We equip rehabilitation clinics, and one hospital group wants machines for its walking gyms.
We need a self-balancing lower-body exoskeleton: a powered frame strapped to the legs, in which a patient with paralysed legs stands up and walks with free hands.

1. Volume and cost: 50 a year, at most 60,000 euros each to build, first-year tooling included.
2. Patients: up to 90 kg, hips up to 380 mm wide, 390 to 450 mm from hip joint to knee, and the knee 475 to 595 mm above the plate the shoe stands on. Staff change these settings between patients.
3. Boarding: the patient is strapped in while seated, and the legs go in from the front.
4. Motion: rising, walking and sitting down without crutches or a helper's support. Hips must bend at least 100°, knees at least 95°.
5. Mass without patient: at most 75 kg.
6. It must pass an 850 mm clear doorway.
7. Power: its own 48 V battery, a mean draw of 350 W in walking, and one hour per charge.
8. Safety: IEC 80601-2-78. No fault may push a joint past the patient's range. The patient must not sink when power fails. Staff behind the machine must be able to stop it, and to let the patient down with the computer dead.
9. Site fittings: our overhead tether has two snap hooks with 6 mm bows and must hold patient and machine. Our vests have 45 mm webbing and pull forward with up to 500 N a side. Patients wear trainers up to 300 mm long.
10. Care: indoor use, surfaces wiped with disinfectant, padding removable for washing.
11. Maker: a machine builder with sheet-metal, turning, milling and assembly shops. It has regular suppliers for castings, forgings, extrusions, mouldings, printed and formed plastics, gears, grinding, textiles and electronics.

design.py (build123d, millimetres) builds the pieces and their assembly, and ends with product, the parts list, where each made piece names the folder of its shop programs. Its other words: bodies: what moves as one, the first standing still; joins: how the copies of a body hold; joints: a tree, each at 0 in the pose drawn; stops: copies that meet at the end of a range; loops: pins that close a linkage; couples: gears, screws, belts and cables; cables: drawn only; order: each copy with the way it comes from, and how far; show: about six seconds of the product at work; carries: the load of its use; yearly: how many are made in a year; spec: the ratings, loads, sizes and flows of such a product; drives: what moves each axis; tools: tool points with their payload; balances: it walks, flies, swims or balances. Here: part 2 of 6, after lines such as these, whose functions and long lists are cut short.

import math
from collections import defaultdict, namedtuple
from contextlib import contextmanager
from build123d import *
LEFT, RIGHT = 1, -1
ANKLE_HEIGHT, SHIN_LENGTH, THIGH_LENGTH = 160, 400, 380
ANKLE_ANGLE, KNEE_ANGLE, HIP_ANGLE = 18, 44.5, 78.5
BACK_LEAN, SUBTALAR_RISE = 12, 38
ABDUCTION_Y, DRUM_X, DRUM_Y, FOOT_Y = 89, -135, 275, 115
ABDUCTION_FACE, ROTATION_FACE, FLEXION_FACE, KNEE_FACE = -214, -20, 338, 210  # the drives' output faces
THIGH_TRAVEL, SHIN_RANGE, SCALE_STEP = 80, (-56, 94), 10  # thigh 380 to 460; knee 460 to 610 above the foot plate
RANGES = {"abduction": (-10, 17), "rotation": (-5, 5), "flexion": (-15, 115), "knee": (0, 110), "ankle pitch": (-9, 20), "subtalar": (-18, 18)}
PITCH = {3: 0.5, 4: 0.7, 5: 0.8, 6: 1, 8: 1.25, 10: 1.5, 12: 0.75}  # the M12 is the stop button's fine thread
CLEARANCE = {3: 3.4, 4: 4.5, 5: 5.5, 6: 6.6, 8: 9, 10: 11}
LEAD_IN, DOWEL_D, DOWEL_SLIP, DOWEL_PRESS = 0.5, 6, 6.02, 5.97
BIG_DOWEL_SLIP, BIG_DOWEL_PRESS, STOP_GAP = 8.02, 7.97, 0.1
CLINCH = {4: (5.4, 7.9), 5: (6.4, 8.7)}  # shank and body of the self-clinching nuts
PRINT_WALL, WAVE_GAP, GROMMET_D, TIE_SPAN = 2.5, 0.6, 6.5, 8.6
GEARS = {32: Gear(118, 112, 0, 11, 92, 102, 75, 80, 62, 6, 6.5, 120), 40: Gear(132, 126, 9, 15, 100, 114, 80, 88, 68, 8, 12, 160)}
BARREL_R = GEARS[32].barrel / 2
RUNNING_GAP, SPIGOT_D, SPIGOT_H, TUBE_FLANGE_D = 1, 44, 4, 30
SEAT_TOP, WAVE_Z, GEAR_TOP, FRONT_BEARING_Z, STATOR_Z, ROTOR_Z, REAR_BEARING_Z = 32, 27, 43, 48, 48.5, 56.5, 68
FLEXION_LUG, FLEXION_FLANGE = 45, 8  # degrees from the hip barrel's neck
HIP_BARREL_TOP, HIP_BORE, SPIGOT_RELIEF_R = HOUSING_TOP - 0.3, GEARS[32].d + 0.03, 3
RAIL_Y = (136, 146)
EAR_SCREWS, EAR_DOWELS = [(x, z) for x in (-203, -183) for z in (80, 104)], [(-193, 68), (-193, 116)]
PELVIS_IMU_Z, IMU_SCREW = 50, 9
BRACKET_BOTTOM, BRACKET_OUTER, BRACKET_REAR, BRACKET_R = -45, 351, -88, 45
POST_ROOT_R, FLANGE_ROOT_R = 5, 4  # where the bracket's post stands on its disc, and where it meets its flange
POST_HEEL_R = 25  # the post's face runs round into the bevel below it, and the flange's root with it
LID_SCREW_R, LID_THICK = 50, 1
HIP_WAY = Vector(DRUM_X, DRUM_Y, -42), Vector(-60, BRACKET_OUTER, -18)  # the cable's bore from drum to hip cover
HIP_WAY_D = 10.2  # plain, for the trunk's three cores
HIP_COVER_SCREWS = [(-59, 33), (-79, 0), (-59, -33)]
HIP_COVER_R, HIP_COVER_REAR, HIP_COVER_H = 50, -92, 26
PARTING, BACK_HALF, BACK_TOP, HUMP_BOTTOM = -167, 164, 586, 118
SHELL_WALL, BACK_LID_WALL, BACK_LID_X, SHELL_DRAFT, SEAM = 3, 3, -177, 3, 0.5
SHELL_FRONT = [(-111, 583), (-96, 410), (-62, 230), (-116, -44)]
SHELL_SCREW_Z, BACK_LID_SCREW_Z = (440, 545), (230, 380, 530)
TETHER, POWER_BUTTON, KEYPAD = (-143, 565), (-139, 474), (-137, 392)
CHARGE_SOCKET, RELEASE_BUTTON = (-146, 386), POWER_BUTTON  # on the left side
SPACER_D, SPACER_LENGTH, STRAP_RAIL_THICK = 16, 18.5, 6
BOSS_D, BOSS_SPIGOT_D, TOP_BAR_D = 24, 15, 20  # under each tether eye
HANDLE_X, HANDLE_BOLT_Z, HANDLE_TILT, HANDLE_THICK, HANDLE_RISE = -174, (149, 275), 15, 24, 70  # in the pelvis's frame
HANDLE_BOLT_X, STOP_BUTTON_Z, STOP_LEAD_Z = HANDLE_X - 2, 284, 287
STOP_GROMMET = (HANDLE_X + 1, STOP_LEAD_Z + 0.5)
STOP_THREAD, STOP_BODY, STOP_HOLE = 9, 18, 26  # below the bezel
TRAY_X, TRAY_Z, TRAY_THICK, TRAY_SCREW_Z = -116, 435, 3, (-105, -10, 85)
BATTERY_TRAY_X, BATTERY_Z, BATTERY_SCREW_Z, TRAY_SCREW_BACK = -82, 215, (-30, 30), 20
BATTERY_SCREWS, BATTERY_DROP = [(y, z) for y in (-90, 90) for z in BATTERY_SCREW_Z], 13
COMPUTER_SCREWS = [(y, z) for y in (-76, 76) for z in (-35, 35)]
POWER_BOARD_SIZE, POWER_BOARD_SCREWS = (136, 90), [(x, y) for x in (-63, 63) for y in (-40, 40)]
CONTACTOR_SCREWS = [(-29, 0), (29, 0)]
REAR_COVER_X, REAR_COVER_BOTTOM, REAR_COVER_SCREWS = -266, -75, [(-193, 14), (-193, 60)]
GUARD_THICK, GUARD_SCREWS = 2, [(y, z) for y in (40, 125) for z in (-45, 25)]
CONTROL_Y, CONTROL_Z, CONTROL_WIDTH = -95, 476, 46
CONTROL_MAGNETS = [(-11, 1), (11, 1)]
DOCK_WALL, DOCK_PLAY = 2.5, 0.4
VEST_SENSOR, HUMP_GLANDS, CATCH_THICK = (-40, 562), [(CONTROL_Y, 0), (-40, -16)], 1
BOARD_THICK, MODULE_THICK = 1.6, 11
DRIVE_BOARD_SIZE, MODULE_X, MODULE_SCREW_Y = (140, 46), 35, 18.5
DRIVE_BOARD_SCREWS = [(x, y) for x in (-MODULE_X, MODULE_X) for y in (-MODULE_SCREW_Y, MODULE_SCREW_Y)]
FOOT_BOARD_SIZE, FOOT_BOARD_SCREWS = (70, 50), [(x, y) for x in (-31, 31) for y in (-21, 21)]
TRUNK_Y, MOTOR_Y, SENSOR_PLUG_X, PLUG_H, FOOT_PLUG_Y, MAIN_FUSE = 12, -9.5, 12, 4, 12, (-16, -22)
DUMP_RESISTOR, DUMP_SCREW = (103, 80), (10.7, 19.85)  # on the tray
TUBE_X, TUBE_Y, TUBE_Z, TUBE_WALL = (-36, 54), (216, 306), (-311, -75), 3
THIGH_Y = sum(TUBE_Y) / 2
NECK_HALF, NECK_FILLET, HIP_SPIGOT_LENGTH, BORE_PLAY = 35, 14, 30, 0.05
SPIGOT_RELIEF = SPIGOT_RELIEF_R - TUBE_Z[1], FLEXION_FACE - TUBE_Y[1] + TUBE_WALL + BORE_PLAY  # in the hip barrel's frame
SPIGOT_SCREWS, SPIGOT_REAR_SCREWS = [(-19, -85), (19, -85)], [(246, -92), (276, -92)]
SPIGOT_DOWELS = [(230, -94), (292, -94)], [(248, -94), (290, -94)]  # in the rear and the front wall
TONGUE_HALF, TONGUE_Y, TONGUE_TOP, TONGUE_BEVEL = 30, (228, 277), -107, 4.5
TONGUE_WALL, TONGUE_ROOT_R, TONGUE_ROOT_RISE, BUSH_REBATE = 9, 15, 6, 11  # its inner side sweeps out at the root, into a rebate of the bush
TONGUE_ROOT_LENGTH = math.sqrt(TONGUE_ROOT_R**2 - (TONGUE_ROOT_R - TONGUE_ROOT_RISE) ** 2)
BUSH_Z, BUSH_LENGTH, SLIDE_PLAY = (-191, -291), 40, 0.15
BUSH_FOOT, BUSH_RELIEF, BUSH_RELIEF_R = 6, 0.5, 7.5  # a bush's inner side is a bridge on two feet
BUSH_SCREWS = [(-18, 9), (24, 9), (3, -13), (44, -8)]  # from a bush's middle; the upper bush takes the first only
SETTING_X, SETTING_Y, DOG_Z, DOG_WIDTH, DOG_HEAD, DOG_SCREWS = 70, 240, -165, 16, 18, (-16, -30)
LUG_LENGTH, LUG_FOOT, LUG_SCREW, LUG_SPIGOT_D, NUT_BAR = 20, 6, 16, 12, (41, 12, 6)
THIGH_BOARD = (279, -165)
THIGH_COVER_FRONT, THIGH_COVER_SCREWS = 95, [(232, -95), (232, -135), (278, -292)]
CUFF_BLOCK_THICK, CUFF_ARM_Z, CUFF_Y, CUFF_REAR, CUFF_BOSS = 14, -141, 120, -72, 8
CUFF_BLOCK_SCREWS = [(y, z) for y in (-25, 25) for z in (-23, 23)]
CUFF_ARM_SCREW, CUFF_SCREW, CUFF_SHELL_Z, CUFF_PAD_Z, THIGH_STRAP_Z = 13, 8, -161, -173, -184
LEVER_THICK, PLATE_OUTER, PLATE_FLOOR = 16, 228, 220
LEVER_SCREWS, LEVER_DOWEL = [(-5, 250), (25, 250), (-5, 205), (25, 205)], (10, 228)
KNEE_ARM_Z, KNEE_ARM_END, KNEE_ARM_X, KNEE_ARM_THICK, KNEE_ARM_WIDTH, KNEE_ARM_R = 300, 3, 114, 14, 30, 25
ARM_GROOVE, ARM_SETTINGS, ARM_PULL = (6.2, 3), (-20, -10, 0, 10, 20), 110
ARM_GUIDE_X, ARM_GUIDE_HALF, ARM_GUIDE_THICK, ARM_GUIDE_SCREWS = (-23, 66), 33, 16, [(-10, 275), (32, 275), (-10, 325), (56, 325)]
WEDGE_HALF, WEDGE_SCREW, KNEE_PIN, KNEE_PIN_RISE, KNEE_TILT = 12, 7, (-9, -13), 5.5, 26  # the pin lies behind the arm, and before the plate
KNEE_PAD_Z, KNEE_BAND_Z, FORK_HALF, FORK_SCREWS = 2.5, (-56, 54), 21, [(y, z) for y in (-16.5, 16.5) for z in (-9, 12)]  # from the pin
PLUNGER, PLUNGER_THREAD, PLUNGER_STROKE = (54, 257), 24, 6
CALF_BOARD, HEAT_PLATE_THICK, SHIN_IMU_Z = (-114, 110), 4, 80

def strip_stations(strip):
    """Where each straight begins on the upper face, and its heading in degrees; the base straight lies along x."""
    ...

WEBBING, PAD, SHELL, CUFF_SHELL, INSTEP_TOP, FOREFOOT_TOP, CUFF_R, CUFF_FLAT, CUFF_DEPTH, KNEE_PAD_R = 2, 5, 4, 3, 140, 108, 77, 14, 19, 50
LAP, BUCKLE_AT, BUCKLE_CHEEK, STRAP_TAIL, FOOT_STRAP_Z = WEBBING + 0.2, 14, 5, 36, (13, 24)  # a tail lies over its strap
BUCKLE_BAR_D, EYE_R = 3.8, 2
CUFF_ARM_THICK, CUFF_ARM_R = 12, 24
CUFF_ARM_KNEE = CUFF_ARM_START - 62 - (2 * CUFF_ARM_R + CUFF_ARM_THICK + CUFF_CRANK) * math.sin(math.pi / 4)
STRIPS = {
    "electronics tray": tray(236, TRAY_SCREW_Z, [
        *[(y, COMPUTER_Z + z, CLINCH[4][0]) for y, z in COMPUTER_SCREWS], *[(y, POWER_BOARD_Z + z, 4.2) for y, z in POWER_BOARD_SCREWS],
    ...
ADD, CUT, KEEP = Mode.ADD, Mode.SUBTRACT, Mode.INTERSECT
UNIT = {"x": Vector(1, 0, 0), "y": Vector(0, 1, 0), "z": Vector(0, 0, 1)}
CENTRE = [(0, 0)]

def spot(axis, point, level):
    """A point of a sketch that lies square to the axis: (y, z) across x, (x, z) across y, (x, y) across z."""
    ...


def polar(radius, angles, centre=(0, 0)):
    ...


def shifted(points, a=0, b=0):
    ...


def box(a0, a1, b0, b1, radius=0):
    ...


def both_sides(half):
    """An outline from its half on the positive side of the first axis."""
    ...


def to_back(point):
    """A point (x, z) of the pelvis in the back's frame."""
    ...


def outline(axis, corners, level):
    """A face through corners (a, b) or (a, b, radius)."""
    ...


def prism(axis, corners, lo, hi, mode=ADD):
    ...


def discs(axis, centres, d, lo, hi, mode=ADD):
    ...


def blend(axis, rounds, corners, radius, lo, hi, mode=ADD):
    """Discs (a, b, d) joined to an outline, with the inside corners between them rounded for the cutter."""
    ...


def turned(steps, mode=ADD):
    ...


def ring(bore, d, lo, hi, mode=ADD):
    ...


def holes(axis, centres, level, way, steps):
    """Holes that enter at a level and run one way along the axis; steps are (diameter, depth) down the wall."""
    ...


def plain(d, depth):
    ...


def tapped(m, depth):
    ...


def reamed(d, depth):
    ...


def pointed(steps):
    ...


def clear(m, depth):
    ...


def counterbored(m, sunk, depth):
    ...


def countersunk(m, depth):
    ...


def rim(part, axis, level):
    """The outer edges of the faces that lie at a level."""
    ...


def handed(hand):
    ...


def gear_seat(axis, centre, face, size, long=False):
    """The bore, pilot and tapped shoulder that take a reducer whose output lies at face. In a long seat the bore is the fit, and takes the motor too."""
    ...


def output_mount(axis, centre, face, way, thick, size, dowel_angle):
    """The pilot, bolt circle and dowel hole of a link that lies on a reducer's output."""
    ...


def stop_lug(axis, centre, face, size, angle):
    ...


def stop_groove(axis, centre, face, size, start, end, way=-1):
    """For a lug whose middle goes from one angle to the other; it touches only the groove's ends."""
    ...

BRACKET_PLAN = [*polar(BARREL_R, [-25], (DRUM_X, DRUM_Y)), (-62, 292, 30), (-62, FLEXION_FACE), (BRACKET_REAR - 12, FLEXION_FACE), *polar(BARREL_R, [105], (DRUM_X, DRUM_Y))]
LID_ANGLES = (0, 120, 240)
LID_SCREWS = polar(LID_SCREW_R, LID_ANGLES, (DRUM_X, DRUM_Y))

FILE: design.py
def make_hip_bracket(hand):
    """From under the drum to the flexion drive's output, outside the thigh, where its flange covers the barrel's face and shuts in the stop lug."""
    turn_in, turn_out = RANGES["rotation"]
    with BuildPart() as part:
        discs("z", [(DRUM_X, DRUM_Y)], 4 * BARREL_R, BRACKET_BOTTOM, ROTATION_FACE)
        prism("z", [(BRACKET_REAR, FLEXION_FACE), (BRACKET_REAR, 318, 3), (-76, 300, 3), (-62, 300, 3), (-62, FLEXION_FACE)], ROTATION_FACE, BRACKET_R)
        fillet(part.faces().filter_by(Axis.Z).sort_by(Axis.Z)[1].inner_wires()[0].edges(), POST_ROOT_R)
        blend("z", [(DRUM_X, DRUM_Y, 2 * BARREL_R)], BRACKET_PLAN, 12, BRACKET_BOTTOM, BRACKET_R, KEEP)
        prism("y", [(-62, ROTATION_FACE), (-62, BRACKET_BOTTOM + 12, POST_HEEL_R), (-74, BRACKET_BOTTOM), (-62, BRACKET_BOTTOM), (-50, ROTATION_FACE)], DRUM_Y - BARREL_R, FLEXION_FACE, CUT)  # leaves a finger's room behind the barrel's neck
        prism("y", [(BRACKET_REAR, -BRACKET_R), (BRACKET_R, -BRACKET_R, BRACKET_R), (BRACKET_R, BRACKET_R, BRACKET_R), (BRACKET_REAR, BRACKET_R)], FLEXION_FACE, BRACKET_OUTER)
        fillet([e for e in rim(part, "y", FLEXION_FACE) if BRACKET_REAR < e.center().X < -BARREL_R and abs(e.center().Z) < BRACKET_R - 1], FLANGE_ROOT_R)
        blend("y", [(0, 0, 2 * BARREL_R)], box(BRACKET_REAR, 0, -BRACKET_R, BRACKET_R), 10.5, FLEXION_FACE, FLEXION_FACE + FLEXION_FLANGE)
        stop_groove("y", (0, 0), FLEXION_FACE, 32, *[FLEXION_LUG - 90 + end for end in RANGES["flexion"]], way=1)
        stop_groove("z", (DRUM_X, DRUM_Y), ROTATION_FACE, 32, -turn_out, -turn_in)
        output_mount("z", (DRUM_X, DRUM_Y), ROTATION_FACE, -1, ROTATION_FACE - BRACKET_BOTTOM, 32, 180)
        output_mount("y", (0, 0), FLEXION_FACE, 1, BRACKET_OUTER - FLEXION_FACE, 32, 0)
        slanted(Plane(HIP_WAY[1], z_dir=HIP_WAY[0] - HIP_WAY[1]).location, "z", CENTRE, -8, 1, plain(HIP_WAY_D, 102))
        holes("z", LID_SCREWS, BRACKET_BOTTOM, 1, tapped(3, 8))
        holes("y", HIP_COVER_SCREWS, BRACKET_OUTER, -1, tapped(3, 8))
        handed(hand)
    return part.part


def make_bracket_lid():
    """Closes the cable's bend and the bolt circle."""
    with BuildPart() as part:
        discs("z", CENTRE, 2 * BARREL_R - 4, -LID_THICK, 0)
        holes("z", polar(LID_SCREW_R, LID_ANGLES), 0, -1, clear(3, LID_THICK))
    return part.part


def hip_dome(wall):
    radius, height = HIP_COVER_R - wall, HIP_COVER_H - wall
    half = [(0, -wall), (radius, -wall), (radius, height - 5, 9 - wall), (16, height, 150), (0, height)]
    with BuildPart() as dome:
        revolve(outline("x", half, 0), Axis.Z, -180)
        prism("x", [*half[1:-1], *[(-p[0], *p[1:]) for p in half[-2:0:-1]]], HIP_COVER_REAR + wall, 0)
        prism("y", [(HIP_COVER_REAR + wall, -5), (60, -5), (60, height + 3), (-55, height + 3, 60), (HIP_COVER_REAR + wall, height - 4, 7 - wall)], -60, 60, KEEP)
    return dome.part


def make_hip_cover(hand):
    """y points down. It stands on the bracket's flange; its upper rim steps out behind that, and its lower rim is scalloped for a finger."""
    plate = BRACKET_OUTER - FLEXION_FACE - 0.5
    with BuildPart() as part:
        add(hip_dome(0))
        prism("x", [(1 - HIP_COVER_R, 0), (-4 - HIP_COVER_R, 0), (-4 - HIP_COVER_R, 7, 3), (1 - HIP_COVER_R, plate)], BRACKET_REAR + 4, -20)
        add(hip_dome(PRINT_WALL), mode=CUT)
        prism("y", [(-54, -1), (-46, 8, 6), (-21, 8, 6), (-13, -1)], HIP_COVER_R - 5, HIP_COVER_R + 1, CUT)
        discs("z", CENTRE, 2 * BARREL_R + 3, -PRINT_WALL, FLEXION_FLANGE, CUT)
        discs("z", HIP_COVER_SCREWS, 10, plate, plate + 8.5)
        for side in (1, -1):
            prism("z", box(HIP_COVER_REAR - 1, HIP_COVER_REAR + 4, side * 18, side * 52), -1, 0.5, CUT)
        holes("z", HIP_COVER_SCREWS, HIP_COVER_H, -1, counterbored(3, HIP_COVER_H - plate - 3, HIP_COVER_H - plate))
        handed(hand)
    return part.part


def make_hip_pad():
    """Soft; its flap bends aside on the drum at full hip flexion."""
    with BuildPart() as part:
        prism("y", [(-38, -77, 3), (-77, -45, 55), (-91, 18, 70), (-70, 72, 25), (30, 74, 30), (78, 100, 24), (102, 58, 40), (80, -10, 10), (56, -10, 3), (42, -42, 30), (8, -57, 30), (-38, -57, 3)], -5, 5)
    return part.part


# ---- Back
def formed(profile, wall, way, radius):
    """The solid under a formed shell: the side profile, drafted toward its crown, with rounded edges."""
    foot, draft = profile[0][0], math.tan(math.radians(SHELL_DRAFT))
    with BuildPart() as solid:
        prism("y", profile, -BACK_HALF - 1, BACK_HALF + 1)
        prism("z", both_sides([(x, BACK_HALF - wall - way * (x - PARTING) * draft) for x in (foot, PARTING + way * 120)]), -100, 700, KEEP)
        sides = [e for e in solid.edges() if abs(e.center().Y) > 100 and abs(e.center().X - foot) > 0.1 and abs(e.center().Z - HUMP_BOTTOM) > 0.1]
        fillet(sides, radius - wall)
    return solid.part


def inset(corners, wall, turn):
    """An open outline moved inward by wall; its ends stay on the lines through them that are given by the closing corners."""
    points, moved = [Vector(*c[:2]) for c in corners], []
    for k, corner in enumerate(corners):
        back, ahead = (points[k] - points[k - 1]).normalized(), (points[(k + 1) % len(points)] - points[k]).normalized()
        walls = [0 if max(abs(p.X - corners[0][0]) for p in pair) < 1e-6 or max(abs(p.Y - HUMP_BOTTOM) for p in pair) < 1e-6 else wall for pair in ((points[k - 1], points[k]), (points[k], points[(k + 1) % len(points)]))]
        cross = back.cross(ahead).Z
        place = points[k] + (ahead * walls[0] - back * walls[1]) * (turn / cross)
        moved.append((place.X, place.Y, corner[2] - wall * math.copysign(1, cross * turn)) if len(corner) > 2 else (place.X, place.Y))
    return moved


SHELL_PROFILE = [(PARTING, BACK_TOP), *[(*p, r) for p, r in zip(SHELL_FRONT, (16, 400, 420, 30))], (PARTING, -47)]
BACK_LID_PROFILE = [(PARTING - SEAM, BACK_TOP), (BACK_LID_X, BACK_TOP - 1, 7), (BACK_LID_X, 180, 18), (-226, 175, 8), (-238, HUMP_BOTTOM), (PARTING - SEAM, HUMP_BOTTOM)]
SHELL_SLOPE = math.degrees(math.atan2(SHELL_FRONT[1][0] - SHELL_FRONT[0][0], SHELL_FRONT[0][1] - SHELL_FRONT[1][1]))
CHEST = Pos(SHELL_FRONT[0][0], 0, SHELL_FRONT[0][1]) * Rot(0, -SHELL_SLOPE, 0) * Pos(0, 0, -SHELL_FRONT[0][1])  # the shell's flat upper front
FLANK = Pos(PARTING, -BACK_HALF, 0) * Rot(0, 0, SHELL_DRAFT) * Pos(-PARTING, 0, 0)  # the shell's right side
LEFT_FLANK = Pos(PARTING, BACK_HALF, 0) * Rot(0, 0, -SHELL_DRAFT) * Pos(-PARTING, 0, 0)
HUMP = Pos(-232, 0, (175 + HUMP_BOTTOM) / 2) * Rot(0, math.degrees(math.atan2(12, 175 - HUMP_BOTTOM)), 0)
RAIL_MIDDLE = sum(RAIL_Y) / 2
SPACERS = [to_back((HANDLE_BOLT_X, z)) for z in HANDLE_BOLT_Z]
STOP_LEAD = to_back((HANDLE_X + 2, STOP_LEAD_Z + 1))
TRAY_SCREWS = [*[(TRAY_X - TRAY_SCREW_BACK, TRAY_Z + z) for z in TRAY_SCREW_Z], *[(BATTERY_TRAY_X - TRAY_SCREW_BACK, BATTERY_Z + z) for z in BATTERY_SCREW_Z]]


def slanted(place, axis, centres, level, way, steps):
    """Holes square to a face that has a frame of its own."""
    with BuildPart(mode=Mode.PRIVATE) as tool:
        turned([(0, 0), *steps, (0, steps[-1][1])])
    add([tool.part.moved(place * Plane(spot(axis, c, level), z_dir=UNIT[axis] * way).location) for c in centres], mode=CUT)


def make_back_shell():
    with BuildPart() as part:
        add(formed(SHELL_PROFILE, 0, 1, 14))
        add(formed(inset(SHELL_PROFILE, SHELL_WALL, -1), SHELL_WALL, 1, 14), mode=CUT)
        for side in (LEFT, RIGHT):
            holes("y", SPACERS, side * (BACK_HALF + 1), -side, plain(SPACER_D + 1, 8))
            holes("y", [TETHER], side * (BACK_HALF + 1), -side, plain(BOSS_D + 1, 12))
            holes("y", [STOP_LEAD], side * (BACK_HALF + 1), -side, plain(5.5, 8))
            slanted(CHEST, "x", [(side * RAIL_MIDDLE, z) for z in SHELL_SCREW_Z], 1, -1, clear(4, 6))
        slanted(FLANK, "y", [POWER_BUTTON], -1, 1, plain(16.25, 6))
        slanted(LEFT_FLANK, "y", [CHARGE_SOCKET, RELEASE_BUTTON], 1, -1, plain(16.25, 6))
        slanted(FLANK, "y", [KEYPAD], -1, 1, plain(7, 6))
    return part.part


def make_back_lid():
    with BuildPart() as part:
        add(formed(BACK_LID_PROFILE, 0, -1, 6))
        add(formed(inset(BACK_LID_PROFILE, BACK_LID_WALL, 1), BACK_LID_WALL, -1, 6), mode=CUT)
        holes("x", [(side * RAIL_MIDDLE, z) for side in (LEFT, RIGHT) for z in BACK_LID_SCREW_Z], BACK_LID_X, 1, clear(4, BACK_LID_WALL))
        slanted(HUMP, "x", HUMP_GLANDS, -1, 1, plain(9, 5))
    return part.part


def make_back_rail():
    """One side of the back's frame."""
    inner = inset(SHELL_PROFILE, SHELL_WALL, -1)
    rear, half = BACK_LID_X + BACK_LID_WALL, (RAIL_Y[1] - RAIL_Y[0]) / 2
    at = lambda z: inner[1][0] + (inner[1][1] - z) * math.tan(math.radians(SHELL_SLOPE))
    with BuildPart() as part:
        prism("y", [(rear, 578, 8), (at(578), 578, 10), (at(425), 425), (-88, 270, 60), (-88, 168, 12), *[to_back(p) for p in ((-170, 118, 20), (-170, 58, 6), (-214, 58, 6), (-214, 122, 6))], (rear, 171, 6)], -half, half)
        for corners in (box(-161, -124, 445, 503, 8), box(-163, -113, 342, 413, 8), [(-161, 198, 8), (-113, 198, 8), (-113, 285, 8), (-161, 322, 8)], box(-160, -126, 531, 547, 5.5)):
            prism("y", corners, -half, half, CUT)
        for centres, d in ((SPACERS, CLEARANCE[8]), ([TETHER], BOSS_SPIGOT_D + 0.02), ([to_back(p) for p in EAR_SCREWS], CLEARANCE[6]), ([to_back(p) for p in EAR_DOWELS], BIG_DOWEL_SLIP), (TRAY_SCREWS, 5)):
            holes("y", centres, half, -1, plain(d, 2 * half))
        holes("x", [(0, z) for z in BACK_LID_SCREW_Z], rear, 1, tapped(4, 9))
        slanted(CHEST, "x", [(0, z) for z in SHELL_SCREW_Z], -SHELL_WALL, -1, tapped(4, 9))
    return part.part


def make_top_bar():
    """Ties the two tether eyes together."""
    with BuildPart() as part:
        turned([(0, -RAIL_Y[0]), (TOP_BAR_D, -RAIL_Y[0]), (TOP_BAR_D, RAIL_Y[0]), (0, RAIL_Y[0])])
        for end in (1, -1):
            holes("z", CENTRE, end * RAIL_Y[0], -end, tapped(10, 20))
    return part.part


def make_spacer():
    with BuildPart() as part:
        turned([(CLEARANCE[8], 0), (SPACER_D, 0, LEAD_IN), (SPACER_D, SPACER_LENGTH, LEAD_IN), (CLEARANCE[8], SPACER_LENGTH)])
    return part.part


def make_tether_boss():
    """Carries the eye's whole base; its spigot takes the pull into the rail."""
    spigot = RAIL_Y[0] - RAIL_Y[1] + 0.5
    with BuildPart() as part:
        turned([(10.5, spigot), (BOSS_SPIGOT_D - 0.02, spigot, LEAD_IN), (BOSS_SPIGOT_D - 0.02, 0), (BOSS_D, 0, 0.3), (BOSS_D, SPACER_LENGTH, 0.3), (10.5, SPACER_LENGTH)])
    return part.part


def make_tether_eye():
    with BuildPart() as part:
        turned([(0, -45), (10, -45, 0.6), (10, 0), (BOSS_D, 0), (BOSS_D, 3, 1), (17, 4), (15, 16, 2), (0, 16)])
        bail = outline("z", box(-4, 43, -6, 6, 5.5), 10).outer_wire()
        sweep(Face(Wire.make_circle(2.5, Plane(bail @ 0, z_dir=bail % 0))), bail)
    return part.part


def make_strap_rail():
    """The slotted bar that the vest's straps go round, with two ears under the handle."""
    half, (low, high) = STRAP_RAIL_THICK / 2, (136, 298)
    with BuildPart() as part:
        prism("y", [(-189, low, 6), (-136, low, 12), (-136, high, 12), (-189, high, 6), (-189, 263, 6), (-162, 263, 6), (-162, 163, 6), (-189, 163, 6)], -half, half)
        prism("y", box(-153, -145, low + 9, high - 9, 4), -half, half, CUT)
        holes("y", [(HANDLE_BOLT_X, z) for z in HANDLE_BOLT_Z], half, -1, clear(8, 2 * half))
        holes("y", [STOP_GROMMET], half, -1, plain(GROMMET_D, 2 * half))
    return part.part


def make_handle(hand):
    """The bow lies in x (along the back) and y (outward); its feet are cut on the slant."""
    half, lean = HANDLE_THICK / 2, math.tan(math.radians(HANDLE_TILT))
    with BuildPart() as part:
        prism("z", [(137, -15), (137, 26, 30), (170, HANDLE_RISE, 30), (296, HANDLE_RISE, 7), (296, -15), (266, -15), (266, HANDLE_RISE - 24, 9), (182, HANDLE_RISE - 24, 12), (161, 18, 12), (161, -15)], -half, half)
        fillet([e for side in (half, -half) for e in rim(part, "z", side) if e.center().Y > -14], 6)
        prism("x", [(20 * lean, 20), (-20 * lean, -20), (-30, -20), (-30, 20)], 130, 305, CUT)
        slanted(Rot(-HANDLE_TILT, 0, 0), "y", [(z, HANDLE_X - HANDLE_BOLT_X) for z in HANDLE_BOLT_Z], 0, 1, tapped(8, 13))
        holes("y", [(STOP_BUTTON_Z, 0)], HANDLE_RISE, -1, pointed([*tapped(12, STOP_THREAD + 2)[:-1], (12 - PITCH[12], STOP_HOLE)]))
        holes("y", [(STOP_LEAD_Z, 0)], HANDLE_RISE - STOP_HOLE, -1, plain(5.5, HANDLE_RISE - STOP_HOLE + 2))
        handed(hand)
    return part.part


def make_button(head, body, length, panel=0):
    """A panel button; its bezel stands on z = 0, and its catch springs out behind the panel."""
    catch = [(body, -panel - 4), (body + 1, -panel - 0.1), (body, -panel - 0.1)] if panel else []
    with BuildPart() as part:
        turned([(0, -length), (body, -length), *catch, (body, 0), (head, 0), (head, 2.5, 1), (head - 5, 2.5), (head - 5, 2), (head - 6, 2), (head - 6, 3, 0.4), (0, 3)])
    return part.part


def make_stop_button():
    """Screws in by the flats of its bezel. Its dome stands out for a palm, and its lead is potted in."""
    with BuildPart() as part:
        turned([(0, -STOP_BODY), (10.8, -STOP_BODY, LEAD_IN), (10.8, -STOP_THREAD), (12, -STOP_THREAD), (12, 0), (18, 0), (18, 2, LEAD_IN), (0, 2)])
        prism("z", box(-10, 10, -8, 8), -STOP_BODY, 2, KEEP)
        revolve(outline("y", [(0, 2), (7, 2), (7, 6, 3.5), (0, 6)], 0), Axis.Z)
    return part.part


def make_release_button():
    """Sunk in a collar, against a chance push."""
    with BuildPart() as part:
        add(make_button(22, 16.2, 18, SHELL_WALL))
        turned([(18, 2), (20, 1.5), (22, 1.5), (22, 7, LEAD_IN), (18, 7)])
    return part.part


def make_charge_socket():
    """Takes the keyed plug of a mains adapter, which feeds the charger inside the battery pack."""
    with BuildPart() as part:
        add(make_button(22, 16.2, 16, SHELL_WALL))
        ring(9, 12, -9, 3, CUT)
        holes("z", polar(2.6, (0, 120, 240)), 3, -1, plain(1.6, 9))
    return part.part


def make_keypad(length, width, keys, lamps=()):
    with BuildPart() as part:
        prism("z", box(-length / 2, length / 2, -width / 2, width / 2, width / 2), 0, 0.8)
        discs("z", [(x, 0) for x in keys], 0.62 * width, 0.8, 2)
        for x in lamps:
            prism("z", box(x - 3.5, x + 3.5, -10, 10, 2), 0.8, 2)
    return part.part


def make_hand_control():
    half = CONTROL_WIDTH / 2
    with BuildPart() as part:
        prism("y", [(0, 9), (-42, 1, 7), (-46, -16, 10), (-21, -103, 3), (-6, -99, 3), (-20, -14, 6), (0, -7)], -half, half)
        fillet(rim(part, "y", half) + rim(part, "y", -half), 2.5)
        prism("y", [(-39, -20), (-19.5, -90), (-11, -88), (-23, -16)], -half + 4, half - 4, CUT)
        slanted(Pos(-13.5, 0, -101) * Rot(0, -14, 0), "z", CENTRE, -2, 1, plain(5.5, 18))
        holes("x", [(0, -80)], -30, 1, plain(6, 12))
        holes("x", CONTROL_MAGNETS, 0, -1, plain(12.1, 3))
    return part.part


def make_control_dock():
    """The hand control's tail drops into the pocket, and magnets draw its head between the two cheeks."""
    half, face = CONTROL_WIDTH / 2 + DOCK_PLAY, CATCH_THICK
    with BuildPart() as part:
        prism("x", box(-half - DOCK_WALL, half + DOCK_WALL, -108, 13, 4), face, face + DOCK_WALL)
        for corners in ([(face, 8), (-8, 6, 2), (-8, -8, 2), (face, -14)], [(face, -86), (-27.5, -91, 1), (-23, -108, 3), (face, -104)]):
            prism("y", corners, -half - DOCK_WALL, half + DOCK_WALL)
        prism("y", [(face, 13), (-49, 13), (-49, -7), (-21.3, -103.4), (face, -97.5)], -half, half, CUT)
        prism("y", box(-30, -7, -110, -85), -3.5, 3.5, CUT)  # for the cord
    return part.part


def make_rear_cover(hand):
    """One half of the grey cover behind the pelvis."""
    bottom = REAR_COVER_BOTTOM
    with BuildPart() as part:
        for wall, mode in ((0, ADD), (PRINT_WALL, CUT)):
            with BuildPart(mode=mode) as skin:
                prism("y", [(-140 + wall, bottom + wall), (REAR_COVER_X + wall, bottom + wall, 12 - wall), (REAR_COVER_X + wall, 64 - wall, 16 - wall), (-243, 64 - wall), (-243, 90 + wall), (-140 + wall, 90 + wall)], 0.2 - wall, BACK_HALF - wall)
                fillet([e for e in rim(skin, "y", BACK_HALF - wall) if e.center().X < -150 and e.center().Z < 64.1], 8 - wall)
        prism("y", box(-243.5, -130, 61, 100), -1, BACK_HALF - PRINT_WALL, CUT)
        room = outline("y", [(PARTING - 0.3, -100), (0, -100), (0, 200), (-300, 200), (-300, HUMP_BOTTOM - 0.3), (PARTING - 0.3, HUMP_BOTTOM - 0.3)], -1)
        extrude(room.rotate(Axis.Y, -BACK_LEAN), BACK_HALF + 2, dir=(0, 1, 0), mode=CUT)
        prism("y", box(-240, -208, -57, 100, 6), BACK_HALF - 12, BACK_HALF + 1, CUT)
        prism("y", [(-188, bottom - 1), (-188, -63, 2), (-168, -63), (-168, -51, 2), (-140, -51), (-140, bottom - 1)], BACK_HALF - 1, BACK_HALF + 1, CUT)
        holes("y", [(-252, 20)], BACK_HALF, -1, plain(4, 1))
        discs("z", REAR_COVER_SCREWS, 12, bottom + 1, -GEARS[40].barrel / 2)
        holes("z", REAR_COVER_SCREWS, bottom, 1, counterbored(4, 5, 9))
        discs("x", GUARD_SCREWS, 9, REAR_COVER_X + 1, REAR_COVER_X + 13)
        holes("x", GUARD_SCREWS, REAR_COVER_X, 1, plain(2.8, 12))
        handed(hand)
    return part.part


def make_rear_guard():
    """Joins the grey cover's halves and takes knocks from the treatment table."""
    with BuildPart() as part:
        prism("x", box(-148, 148, -89, 44, 20), -GUARD_THICK, 0)
        holes("x", [(side * y, z) for side in (LEFT, RIGHT) for y, z in GUARD_SCREWS], 0, -1, plain(3.9, GUARD_THICK))
    return part.part


def make_back_pad():
    with BuildPart() as part:
        prism("x", box(-122, 122, 436, 566, 25), 0, 5)
    return part.part


def make_battery():
    with BuildPart() as part:
        prism("z", box(-80, 80, -70, 70, 8), 0, 72)
        prism("z", box(-98, 98, BATTERY_DROP - 40, BATTERY_DROP + 40, 4), 0, 4)
        holes("z", shifted(BATTERY_SCREWS, 0, BATTERY_DROP), 0, 1, clear(5, 4))
        prism("z", box(-44, -20, 70, 76, 2), 50, 66)
    return part.part


def make_computer():
    with BuildPart() as part:
        prism("z", box(-82, 82, -45, 45, 4), 0, 3)
        prism("z", box(-70, 70, -45, 45, 3), 3, 34)
        for x in range(-60, 61, 10):
            prism("z", box(x - 3, x + 3, -45, 45), 27, 34, CUT)
        holes("z", COMPUTER_SCREWS, 0, 1, clear(4, 3))
    return part.part


def make_contactor():
    with BuildPart() as part:
        prism("z", box(-35, 35, -9, 9, 6), 0, 3)
        discs("z", CENTRE, 40, 0, 40)
        discs("z", [(-10, 0), (10, 0)], 7, 40, 46)
        holes("z", CONTACTOR_SCREWS, 0, 1, clear(4, 3))
    return part.part

DUMP_SCREWS = [(way * DUMP_SCREW[0], way * DUMP_SCREW[1]) for way in (1, -1)]


def make_dump_resistor():
    """Its thermal switch sits on its back."""
    with BuildPart() as part:
        prism("y", [(-8, 0), (8, 0), (8, 16, 4), (-8, 16, 4)], -25, 25)
        prism("z", box(-3.5, 3.5, -8, 8, 1), 16, 20)
        for x, y in DUMP_SCREWS:
            prism("z", shifted(box(-4.3, 4.3, -5, 5, 1), x, y), 0, 2)
        discs("y", [(0, 8)], 3, -35, 35)
        holes("z", DUMP_SCREWS, 0, 1, plain(3.2, 2))
    return part.part


def make_inertial_unit():
    with BuildPart() as part:
        prism("z", box(-13, 13, -12, 12, 2), 0, 3)
        prism("z", box(-5.5, 5.5, -12, 12), 3, 8)
        holes("z", [(-IMU_SCREW, 0), (IMU_SCREW, 0)], 0, 1, clear(3, 3))
    return part.part


def make_grommet(bore, hole, wall):
    with BuildPart() as part:
        turned([(bore, -wall - 1.5), (hole + 3, -wall - 1.5), (hole + 3, -wall), (hole, -wall), (hole, 0), (hole + 4, 0), (hole + 4, 3, 1.5), (bore, 3)])
    return part.part


def make_cable_tie():
    """Through two holes of the heat plate, whose outer face is z = 0, and over the cables on it."""
    with BuildPart() as part:
        for band, mode in ((0.5, ADD), (-0.5, CUT)):
            prism("y", box(-TIE_SPAN / 2 - band, TIE_SPAN / 2 + band, -HEAT_PLATE_THICK - 0.5 - band, 5.6 + band, 0.6 + band), -1.25, 1.25, mode)
    return part.part


def make_board(size, screws, pegs=(), peg_d=3):
    with BuildPart() as part:
        prism("z", box(-size[0] / 2, size[0] / 2, -size[1] / 2, size[1] / 2), 0, BOARD_THICK)
        holes("z", screws, 0, 1, plain(3.2, BOARD_THICK))
        if pegs:
            holes("z", pegs, 0, 1, plain(peg_d, BOARD_THICK))
    return part.part


def make_drive_board():
    return make_board(DRIVE_BOARD_SIZE, DRIVE_BOARD_SCREWS)


def make_power_board():
    return make_board(POWER_BOARD_SIZE, POWER_BOARD_SCREWS, [MAIN_FUSE], 2.4)


def make_foot_board():
    return make_board(FOOT_BOARD_SIZE, FOOT_BOARD_SCREWS)


def make_servo_module():
    """Its heat plate lies on z = 0; its pins are soldered into the board above."""
    with BuildPart() as part:
        prism("z", box(-17, 17, -15, 15, 1), 0, MODULE_THICK)
        prism("z", box(-4, 4, -22.5, 22.5, 2), 0, MODULE_THICK)
        holes("z", [(0, -MODULE_SCREW_Y), (0, MODULE_SCREW_Y)], 0, 1, clear(3, MODULE_THICK))
    return part.part


def make_strip(name):
    """A bent, rolled or profiled strip: its section lies in x and z, its width along y."""
    strip = STRIPS[name]
    stations, edges, ends = strip_stations(strip), [], []
    for depth in (0, -strip.thick):
        lines = [[spot("y", tuple(p + Vector(s, depth).rotate(Axis.Z, h)), -strip.width / 2) for s in (0, length)] for (p, h), length in zip(stations, strip.run[::2])]
        edges += [Edge.make_line(*line) for line in lines] + [Edge.make_tangent_arc(a[1], a[1] - a[0], b[0]) for a, b in zip(lines, lines[1:])]
        ends.append((lines[0][0], lines[-1][1]))
    with BuildPart() as part:
        extrude(Face(Wire(edges + [Edge.make_line(*pair) for pair in zip(*ends)])), strip.width, dir=(0, 1, 0))
        for k, along, across, d in strip.holes:
            slanted(Pos(stations[k][0].X, 0, stations[k][0].Y) * Rot(0, -stations[k][1], 0), "z", [(along, across)], 0, -1, plain(d, strip.thick))
    return part.part


def make_shell_plate(name):
    """The stiff plate behind a pad; its screws are sunk, so that nothing hard stands toward the patient."""
    thick = STRIPS[name].thick
    screws = shifted(FORK_SCREWS, 0, -KNEE_PAD_Z) if name == "knee plate" else [(y, CUFF_ARM_Z - CUFF_SHELL_Z) for y in (-CUFF_SCREW, CUFF_SCREW)]
    with BuildPart() as part:
        add(make_strip(name))
        holes("z", screws, -thick, 1, countersunk(4, thick))
    return part.part


def make_buckle(width):
    """The tail's outer face lies on z = 0, between the cam and the bar, round which the strap's other end is sewn."""
    cheek, bar, half = BUCKLE_CHEEK, -WEBBING - LAP - EYE_R, width / 2 + 3
    low = bar - BUCKLE_BAR_D
    with BuildPart() as part:
        prism("y", [(-15, 0), (-cheek, 0), (-cheek, low, 3), (cheek, low, 3), (cheek, 0), (15, 0), (15, 5, 2), (4, 10, 8), (-15, 8, 3)], -half, half)
        prism("x", box(-width / 2 - 0.2, width / 2 + 0.2, low - 1, 0), -cheek - 1, cheek + 1, CUT)
        with Locations((0, 0, bar)):
            Cylinder(BUCKLE_BAR_D / 2, 2 * half, rotation=(90, 0, 0))
    return part.part


# ---- Thigh
def make_hip_barrel(hand):
    """Holds the flexion drive in one long bore, whose wall backs the neck; its spigot fills the thigh tube's bore and is pinned to both of its walls. x runs down the thigh."""
    shoulder, end, inset = -TUBE_Z[1], HIP_SPIGOT_LENGTH - TUBE_Z[1], TUBE_WALL + BORE_PLAY
    (rear, front), spigot_z = (TUBE_X[0] + inset, TUBE_X[1] - inset), (FLEXION_FACE - TUBE_Y[1] + inset, FLEXION_FACE - TUBE_Y[0] - inset)
    with BuildPart() as part:
        blend("z", [(0, 0, 2 * BARREL_R)], box(0, shoulder, -NECK_HALF, NECK_HALF), NECK_FILLET, RUNNING_GAP, HIP_BARREL_TOP)
        prism("z", [(BARREL_R + 1, -NECK_HALF), (shoulder, -NECK_HALF), (shoulder, rear), (end, rear, 1), (end, front, 1), (shoulder, front), (shoulder, NECK_HALF, 10.5), (BARREL_R + 1, NECK_HALF)], *spigot_z)
        prism("y", [(BARREL_R + 2, 0), (shoulder + 1, 0), (shoulder + 1, 22)], -NECK_HALF - 1, NECK_HALF + 1, CUT)
        discs("y", [SPIGOT_RELIEF], 2 * SPIGOT_RELIEF_R, rear - 1, front + 1, CUT)
        stop_lug("z", (0, 0), 0, 32, FLEXION_LUG)
        gear_seat("z", (0, 0), 0, 32, long=True)
        for level, way in zip(spigot_z, (1, -1)):
            holes("z", [(-z, x) for x, z in SPIGOT_SCREWS], level, way, tapped(6, 15))
        holes("y", [(-z, FLEXION_FACE - y) for y, z in SPIGOT_REAR_SCREWS], rear, 1, tapped(6, 15))
        for dowels, level, way in zip(SPIGOT_DOWELS, (rear, front), (1, -1)):
            holes("y", [(-z, FLEXION_FACE - y) for y, z in dowels], level, way, reamed(BIG_DOWEL_PRESS, 13))
        holes("y", [(-z, FLEXION_FACE - y) for y, z in THIGH_COVER_SCREWS[:1]], front, -1, plain(CLEARANCE[3], 2))  # room for a cover screw's tip
        prism("x", box(-13, 13, spigot_z[0] + 9, spigot_z[1] - 9, 8), shoulder - 10, end, CUT)
        prism("x", box(-13, 33, spigot_z[0] + 21, spigot_z[1] - 21, 8), shoulder - 10, end, CUT)
        handed(hand)
    return part.part


def make_thigh_tube(hand):
    (rear, front), (inner, outer) = TUBE_X, TUBE_Y
    slot = DOG_HEAD / 2
    with BuildPart() as part:
        prism("z", box(rear, front, inner, outer, TUBE_WALL), *TUBE_Z)
        prism("z", box(rear + TUBE_WALL, front - TUBE_WALL, inner + TUBE_WALL, outer - TUBE_WALL), *TUBE_Z, CUT)
        prism("x", box(SETTING_Y - DOG_WIDTH / 2 - 0.3, SETTING_Y + DOG_WIDTH / 2 + 0.3, DOG_Z - THIGH_TRAVEL - slot, DOG_Z + slot, 3.5), front - TUBE_WALL, front, CUT)
        prism("x", box(254, 300, -268, -242, 6), front - TUBE_WALL, front, CUT)  # cable window
        holes("y", SPIGOT_SCREWS + bush_screws(), outer, -1, clear(6, TUBE_WALL))
        holes("y", SPIGOT_SCREWS, inner, 1, clear(6, TUBE_WALL))
        holes("x", SPIGOT_REAR_SCREWS, rear, 1, clear(6, TUBE_WALL))
        for dowels, x, way in zip(SPIGOT_DOWELS, TUBE_X, (1, -1)):
            holes("x", dowels, x, way, plain(BIG_DOWEL_SLIP, TUBE_WALL))
        holes("x", [(SETTING_Y, BUSH_Z[1])], front, -1, plain(LUG_SPIGOT_D + 0.02, TUBE_WALL))
        holes("x", shifted(CUFF_BLOCK_SCREWS, THIGH_Y, CUFF_ARM_Z), rear, 1, plain(CLINCH[5][0], TUBE_WALL))
        for centres, d in (([(SETTING_Y + s, BUSH_Z[1]) for s in (-LUG_SCREW, LUG_SCREW)], CLEARANCE[5]), (THIGH_COVER_SCREWS, 3), ([(THIGH_BOARD[0] + y, THIGH_BOARD[1] + x) for x, y in DRIVE_BOARD_SCREWS], 3)):
            holes("x", centres, front, -1, plain(d, TUBE_WALL))
        handed(hand)
    return part.part


def bush_screws():
    return shifted(BUSH_SCREWS[:1], 0, BUSH_Z[0]) + shifted(BUSH_SCREWS, 0, BUSH_Z[1])


def make_slide_bush():
    """Guides the knee barrel's tongue in the tube."""
    inset, (length, width, thick) = TUBE_WALL + BORE_PLAY, NUT_BAR
    rear, front, half = TUBE_X[0] + inset, TUBE_X[1] - inset, (TUBE_Y[1] - TUBE_Y[0]) / 2 - inset
    span, side, dog = (-BUSH_LENGTH / 2, BUSH_LENGTH / 2), TONGUE_HALF + SLIDE_PLAY, SETTING_Y - THIGH_Y
    low, high = TONGUE_Y[0] - THIGH_Y - SLIDE_PLAY, TONGUE_Y[1] - THIGH_Y + SLIDE_PLAY
    run_out = BUSH_RELIEF_R - math.sqrt(BUSH_RELIEF_R**2 - (BUSH_RELIEF_R - BUSH_RELIEF) ** 2)
    tips = [(way * (THIGH_BOARD[1] - MODULE_X - BUSH_Z[0]), THIGH_BOARD[0] + y - THIGH_Y) for way in (1, -1) for y in (-MODULE_SCREW_Y, MODULE_SCREW_Y)]  # of the board's screws
    with BuildPart() as part:
        prism("y", [(rear, -half, 1), (front, -half, 1), (front, half, 2), (rear, half, 2)], *span)
        prism("y", box(rear + BUSH_FOOT - run_out, front - BUSH_FOOT + run_out, -half - 20, BUSH_RELIEF - half, BUSH_RELIEF_R), *span, CUT)
        prism("y", box(-side, side, low, high, 4.5), *span, CUT)
        for end in (1, -1):
            prism("y", box(-side, side, low - TONGUE_ROOT_RISE, high, 4.5), *sorted((end * span[1], end * (span[1] - BUSH_REBATE))), CUT)
        prism("y", box(0, front + 1, dog - DOG_WIDTH / 2 - 0.5, dog + DOG_WIDTH / 2 + 0.5), *span, CUT)
        prism("y", box(35, 48, 3, 29, 5.5), *span, CUT)
        holes("z", [(x, way * z) for x, z in BUSH_SCREWS[:3] for way in (1, -1)], half, -1, tapped(6, 15))
        holes("z", [(x, way * z) for x, z in BUSH_SCREWS[3:] for way in (1, -1)], half, -1, plain(6, 17))
        holes("x", tips, front, -1, plain(6.5, 1.5))
        holes("x", [(0, THIGH_COVER_SCREWS[2][0] - THIGH_Y)], front, -1, clear(4, 3))
        prism("x", box(-width / 2 - 0.1, width / 2 + 0.1, -half - 1, dog + length / 2 + 0.1, 3.2), front - thick, front, CUT)
        holes("x", [(0, dog + s) for s in (-LUG_SCREW, LUG_SCREW)], front - thick, -1, clear(5, 2.5))
    return part.part


def make_knee_barrel():
    """Holds the knee drive; its tongue slides in the thigh tube. x runs up the thigh."""
    mouth, top = THIGH_LENGTH + TUBE_Z[0] - 0.5, THIGH_LENGTH + TONGUE_TOP
    low, high = (y - KNEE_FACE for y in TONGUE_Y)
    dog = THIGH_LENGTH + DOG_Z
    with BuildPart() as part:
        blend("z", [(0, 0, 2 * BARREL_R)], box(0, mouth, -NECK_HALF, NECK_HALF), NECK_FILLET, RUNNING_GAP, SEAT_TOP)
        prism("z", box(BARREL_R + 1, mouth, -NECK_HALF, NECK_HALF), SEAT_TOP, high)
        prism("x", box(-TONGUE_HALF, TONGUE_HALF, low, high), mouth, top)
        with BuildPart():
            prism("x", box(-TONGUE_HALF, TONGUE_HALF, low - TONGUE_ROOT_RISE, low), mouth, mouth + TONGUE_ROOT_LENGTH)
            discs("y", [(mouth + TONGUE_ROOT_LENGTH, low - TONGUE_ROOT_R)], 2 * TONGUE_ROOT_R, -TONGUE_HALF, TONGUE_HALF, CUT)
        for side in (1, -1):  # the tongue's bevelled edges clear the bushes' round corners, and run out in a relief
            prism("z", box(mouth, mouth + 12, side * (TONGUE_HALF - TONGUE_BEVEL - 0.5), side * (NECK_HALF + 10), 4.5), low - TONGUE_ROOT_RISE, high, CUT)
            for z, way in ((low, 1), (high, -1)):
                prism("x", [(side * TONGUE_HALF, z), (side * (TONGUE_HALF - TONGUE_BEVEL), z), (side * TONGUE_HALF, z + way * TONGUE_BEVEL)], mouth + 5, top, CUT)
        for start, end, half in ((mouth + 16, dog - 44, TONGUE_HALF - TONGUE_WALL), (dog - 39, dog - 9, 17), (dog - 4, top - 5, TONGUE_HALF - TONGUE_WALL)):
            prism("z", box(start, end, -half, half, 11), low, high - 4.5, CUT)
        stop_lug("z", (0, 0), 0, 32, 0)
        gear_seat("z", (0, 0), 0, 32)
        for side in (1, -1):
            holes("y", [(dog + s, SETTING_Y - KNEE_FACE) for s in DOG_SCREWS], side * TONGUE_HALF, -side, tapped(5, 10))
        for k in range(1, THIGH_TRAVEL // SCALE_STEP + 1):  # scale, read at the tube's mouth
            x = mouth + 0.5 + k * SCALE_STEP
            prism("z", box(x - 0.8, x + 0.8, -8, 8, 0.8), high - 0.3, high, CUT)
    return part.part


def make_setting_dog():
    """The thigh screw's nut."""
    half, foot = DOG_WIDTH / 2, TUBE_X[1] - TUBE_WALL - 1
    with BuildPart() as part:
        prism("x", box(-half, half, DOG_SCREWS[1] - 6, DOG_HEAD / 2, 4), TONGUE_HALF, foot)
        prism("x", box(-half, half, -DOG_HEAD / 2, DOG_HEAD / 2, 4), TONGUE_HALF, SETTING_X + 10)
        holes("x", [(0, z) for z in DOG_SCREWS], foot, -1, counterbored(5, foot - TONGUE_HALF - 8, foot - TONGUE_HALF))
        holes("z", [(SETTING_X, 0)], DOG_HEAD / 2, -1, plain(10, DOG_HEAD))
    return part.part


def make_setting_lug():
    """The thigh screw's bearing."""
    base = TUBE_X[1]
    with BuildPart() as part:
        prism("x", box(-LUG_SCREW - 5, LUG_SCREW + 5, -16, 16), base, base + LUG_FOOT - 0.3)
        prism("z", both_sides([(base, LUG_SCREW + 5), (base + LUG_FOOT, LUG_SCREW + 5), (base + LUG_FOOT, 10), (SETTING_X + 10, 10, 6)]), -LUG_LENGTH / 2, LUG_LENGTH / 2)
        discs("x", CENTRE, LUG_SPIGOT_D - 0.02, base - TUBE_WALL + 0.1, base)
        holes("x", [(-LUG_SCREW, 0), (LUG_SCREW, 0)], base, 1, clear(5, LUG_FOOT))
        holes("z", [(SETTING_X, 0)], LUG_LENGTH / 2, -1, plain(10.2, LUG_LENGTH))
    return part.part


def make_nut_bar():
    """Takes the setting lug's screws behind the tube's wall."""
    length, width, thick = NUT_BAR
    with BuildPart() as part:
        prism("z", box(-length / 2, length / 2, -width / 2, width / 2, 3.5), -thick, 0)
        holes("z", [(-LUG_SCREW, 0), (LUG_SCREW, 0)], 0, -1, plain(5, thick))
    return part.part


def make_thigh_cover(hand):
    base, front, bottom = TUBE_X[1], THIGH_COVER_FRONT, TUBE_Z[0] - 3
    with BuildPart() as part:
        for wall, mode in ((0, ADD), (PRINT_WALL, CUT)):
            with BuildPart(mode=mode) as skin:
                prism("y", [(30 - wall, bottom + wall), (86 - wall, bottom + wall, 9 - wall), (front - wall, -269, 120), (front - wall, -63, 120), (82 - wall, -15 - wall, 12 - wall), (30 - wall, -15 - wall)], TUBE_Y[0] + wall, TUBE_Y[1] - wall)
                fillet([e for y in (TUBE_Y[0] + wall, TUBE_Y[1] - wall) for e in rim(skin, "y", y) if e.center().X > 40], 8 - wall)
        prism("y", [(0, -320), (base, -320), (base, TUBE_Z[1] + 0.3), (NECK_HALF + 4, TUBE_Z[1] + 0.3), (NECK_HALF + 4, 0), (0, 0)], TUBE_Y[0] - 1, TUBE_Y[1] + 1, CUT)
        discs("y", CENTRE, 2 * BARREL_R + 4, TUBE_Y[0] - 1, TUBE_Y[1] + 1, CUT)
        for y in TUBE_Y:
            prism("z", box(66, 67.2, y - 1, y + 1), -320, 0, CUT)
        discs("x", THIGH_COVER_SCREWS, 12.5, base, front - 7)
        discs("x", THIGH_COVER_SCREWS[:2], 12.5, base, front - 1)
        holes("x", THIGH_COVER_SCREWS, front, -1, counterbored(3, front - base - 5, front - base))
        holes("z", [(SETTING_X, SETTING_Y)], bottom, 1, plain(17, PRINT_WALL))
        handed(hand)
    return part.part


def make_cuff_block():
    with BuildPart() as part:
        prism("x", box(-33, 33, -39, 39, 6), -CUFF_BLOCK_THICK, 0)
        for side in (1, -1):
            prism("x", box(-17, 17, side * 9, side * 34, 7.5), 4 - CUFF_BLOCK_THICK, 0, CUT)
        holes("x", CUFF_BLOCK_SCREWS, -CUFF_BLOCK_THICK, 1, counterbored(5, CUFF_BLOCK_THICK - 7, CUFF_BLOCK_THICK))
        holes("x", [(-CUFF_ARM_SCREW, 0), (CUFF_ARM_SCREW, 0)], -CUFF_BLOCK_THICK, 1, plain(6, CUFF_BLOCK_THICK))
    return part.part


def make_cuff_arm():
    """Ends in a boss for the cuff."""
    start, _ = strip_stations(STRIPS["cuff arm"])[-1]
    middle, face = start.X + CUFF_ARM_KNEE - CUFF_Y, start.Y - CUFF_ARM_THICK
    with BuildPart() as part:
        add(make_strip("cuff arm"))
        prism("y", [(middle - 34, face + 1), (middle - 34, face), (middle - 20, face, 10.5), (middle - CUFF_FLAT, face - CUFF_BOSS), (middle + CUFF_FLAT, face - CUFF_BOSS), (middle + CUFF_FLAT, face + 1)], -19, 19)
        holes("z", [(middle + s, 0) for s in (-CUFF_SCREW, CUFF_SCREW)], face - CUFF_BOSS, 1, tapped(4, 14.5))
    return part.part


# ---- Shin
def make_knee_lever(hand):
    inner = KNEE_FACE - LEVER_THICK
    with BuildPart() as part:
        blend("y", [(0, SHIN_LENGTH, 2 * BARREL_R - 2)], [(-23, SHIN_LENGTH), (-23, 192, 8), (40, 192, 8), (40, PLUNGER[1], 3.5), (66, PLUNGER[1], 3), (66, 372, 60), (56, SHIN_LENGTH)], 16, inner, KNEE_FACE)
        prism("y", box(0, 46, 285, 334, 11), inner + 6, KNEE_FACE, CUT)
        output_mount("y", (0, SHIN_LENGTH), KNEE_FACE, -1, LEVER_THICK, 32, 270)
        stop_groove("y", (0, SHIN_LENGTH), KNEE_FACE, 32, *[90 + end for end in RANGES["knee"]])
        holes("y", LEVER_SCREWS, inner, 1, counterbored(8, 8, LEVER_THICK))
        holes("y", [LEVER_DOWEL], inner, 1, plain(DOWEL_SLIP, LEVER_THICK))
        holes("y", ARM_GUIDE_SCREWS, inner, 1, counterbored(5, 6, LEVER_THICK))
        handed(hand)
    return part.part


def make_knee_cushion():
    """Covers the knee lever's bolts."""
    with BuildPart() as part:
        discs("z", CENTRE, 96, 0, 4)
    return part.part


def make_knee_wedge():
    """The knee plate rocks on a pin in front of its ridge, so that the pad lies along the shin; the two slopes are its stops."""
    (x, z), nose = KNEE_PIN, KNEE_PIN_RISE - STOP_GAP
    slope = lambda tilt, level: (x + ((level - z) * math.sin(math.radians(tilt)) - nose) / math.cos(math.radians(tilt)), level)
    ridge, = polar(nose / math.cos(math.radians(KNEE_TILT / 2)), [180 + ANKLE_ANGLE - KNEE_TILT / 2], KNEE_PIN)
    with BuildPart() as part:
        prism("y", [(0, -24), (0, 14), slope(KNEE_TILT - ANKLE_ANGLE, 14), (*ridge, nose), slope(-ANKLE_ANGLE, -24)], -WEDGE_HALF, WEDGE_HALF)
        holes("x", [(-WEDGE_SCREW, 0), (WEDGE_SCREW, 0)], 0, -1, plain(5, 14))
        holes("y", [KNEE_PIN], WEDGE_HALF, -1, plain(DOWEL_PRESS, 2 * WEDGE_HALF))
    return part.part


def make_knee_fork():
    """The oval boss on the knee plate, with two cheeks for the pin."""
    base, gap = -KNEE_PIN_RISE, WEDGE_HALF + 0.2
    with BuildPart() as part:
        prism("x", box(-33, 33, -20, 36, 16), base, base + 2)
        prism("x", box(-FORK_HALF, FORK_HALF, -14, 17, 3), base, KNEE_PIN_RISE)
        prism("x", box(-gap, gap, -17.5, 32, 3.5), base, KNEE_PIN_RISE, CUT)
        holes("x", FORK_SCREWS, base, 1, plain(4, 2 * KNEE_PIN_RISE))
        holes("y", CENTRE, FORK_HALF, -1, plain(DOWEL_D + 0.1, 2 * FORK_HALF))
    return part.part


def make_knee_arm():
    """Grooved along both edges for its guide, with a hole for the plunger at each depth setting."""
    (groove, depth), middle = ARM_GROOVE, -KNEE_ARM_THICK / 2
    with BuildPart() as part:
        add(make_strip("knee arm"))
        for side in (1, -1):
            edge, floor = side * KNEE_ARM_WIDTH / 2, side * (KNEE_ARM_WIDTH / 2 - depth)
            prism("y", box(-5, KNEE_ARM_X - KNEE_ARM_R - KNEE_ARM_END + 1, middle - groove / 2, middle + groove / 2, 3), *sorted((edge, floor)), CUT)
            holes("y", [(PLUNGER[0] - KNEE_ARM_END - setting, middle) for setting in ARM_SETTINGS], floor, -side, plain(6.1, PLUNGER_STROKE))
    return part.part


def make_arm_guide(hand):
    """The frame on the knee lever in which the knee arm slides on two tongues; its closed end stops the arm."""
    (rear, front), (groove, depth), slot = ARM_GUIDE_X, ARM_GROOVE, KNEE_ARM_WIDTH / 2 + 0.1
    low, high, middle, stop = KNEE_ARM_Z - ARM_GUIDE_HALF, KNEE_ARM_Z + ARM_GUIDE_HALF, KNEE_FACE + KNEE_ARM_THICK / 2, KNEE_ARM_END + ARM_SETTINGS[0] - STOP_GAP
    faces = KNEE_FACE, KNEE_FACE + ARM_GUIDE_THICK
    with BuildPart() as part:
        prism("y", [(rear, low, 4), (42, low, 3.5), (42, PLUNGER[1], 2), (front, PLUNGER[1], 3), (front, high, 4), (rear, high, 4)], *faces)
        prism("y", box(stop, front + 1, KNEE_ARM_Z - slot, KNEE_ARM_Z + slot), *faces, CUT)
        for side in (1, -1):
            prism("y", box(stop - 1, stop + 9, *sorted((KNEE_ARM_Z + side * (slot - 5), KNEE_ARM_Z + side * (slot + 2))), 3.2), *faces, CUT)
            for start, end in ((stop + 12, PLUNGER[0] - 7), (PLUNGER[0] + 7, front)) if side < 0 else ((stop + 12, front),):
                prism("y", box(start, end, *sorted((KNEE_ARM_Z + side * slot, KNEE_ARM_Z + side * (slot - depth + 0.1)))), middle - groove / 2 + 0.08, middle + groove / 2 - 0.08)
        holes("y", ARM_GUIDE_SCREWS, KNEE_FACE, 1, tapped(5, 11))
        holes("z", [(PLUNGER[0], middle)], PLUNGER[1], 1, plain(10, KNEE_ARM_Z - slot - PLUNGER[1]))
        handed(hand)
    return part.part


def make_plunger_body():
    """Its spring presses the pin toward the thread's end."""
    with BuildPart() as part:
        turned([(0, 0), (10, 0), (10, PLUNGER_THREAD, 0.6), (0, PLUNGER_THREAD)])
        prism("z", hexagon(16), -18, 0)
        holes("z", CENTRE, -18, 1, plain(6.05, 18 + PLUNGER_THREAD))
        ring(6, 8.2, -14, 2 * PLUNGER_STROKE - 14, CUT)
    return part.part


def make_plunger_pin():
    tip = KNEE_ARM_Z - KNEE_ARM_WIDTH / 2 + ARM_GROOVE[1] - PLUNGER[1] + PLUNGER_STROKE - 0.5
    with BuildPart() as part:
        turned([(0, -29), (25, -29, 1), (25, -24), (16, -24), (16, -18), (6, -18), (6, PLUNGER_STROKE - 14), (8, PLUNGER_STROKE - 14), (8, PLUNGER_STROKE - 11), (6, PLUNGER_STROKE - 11), (6, tip, 0.6), (0, tip)])
    return part.part
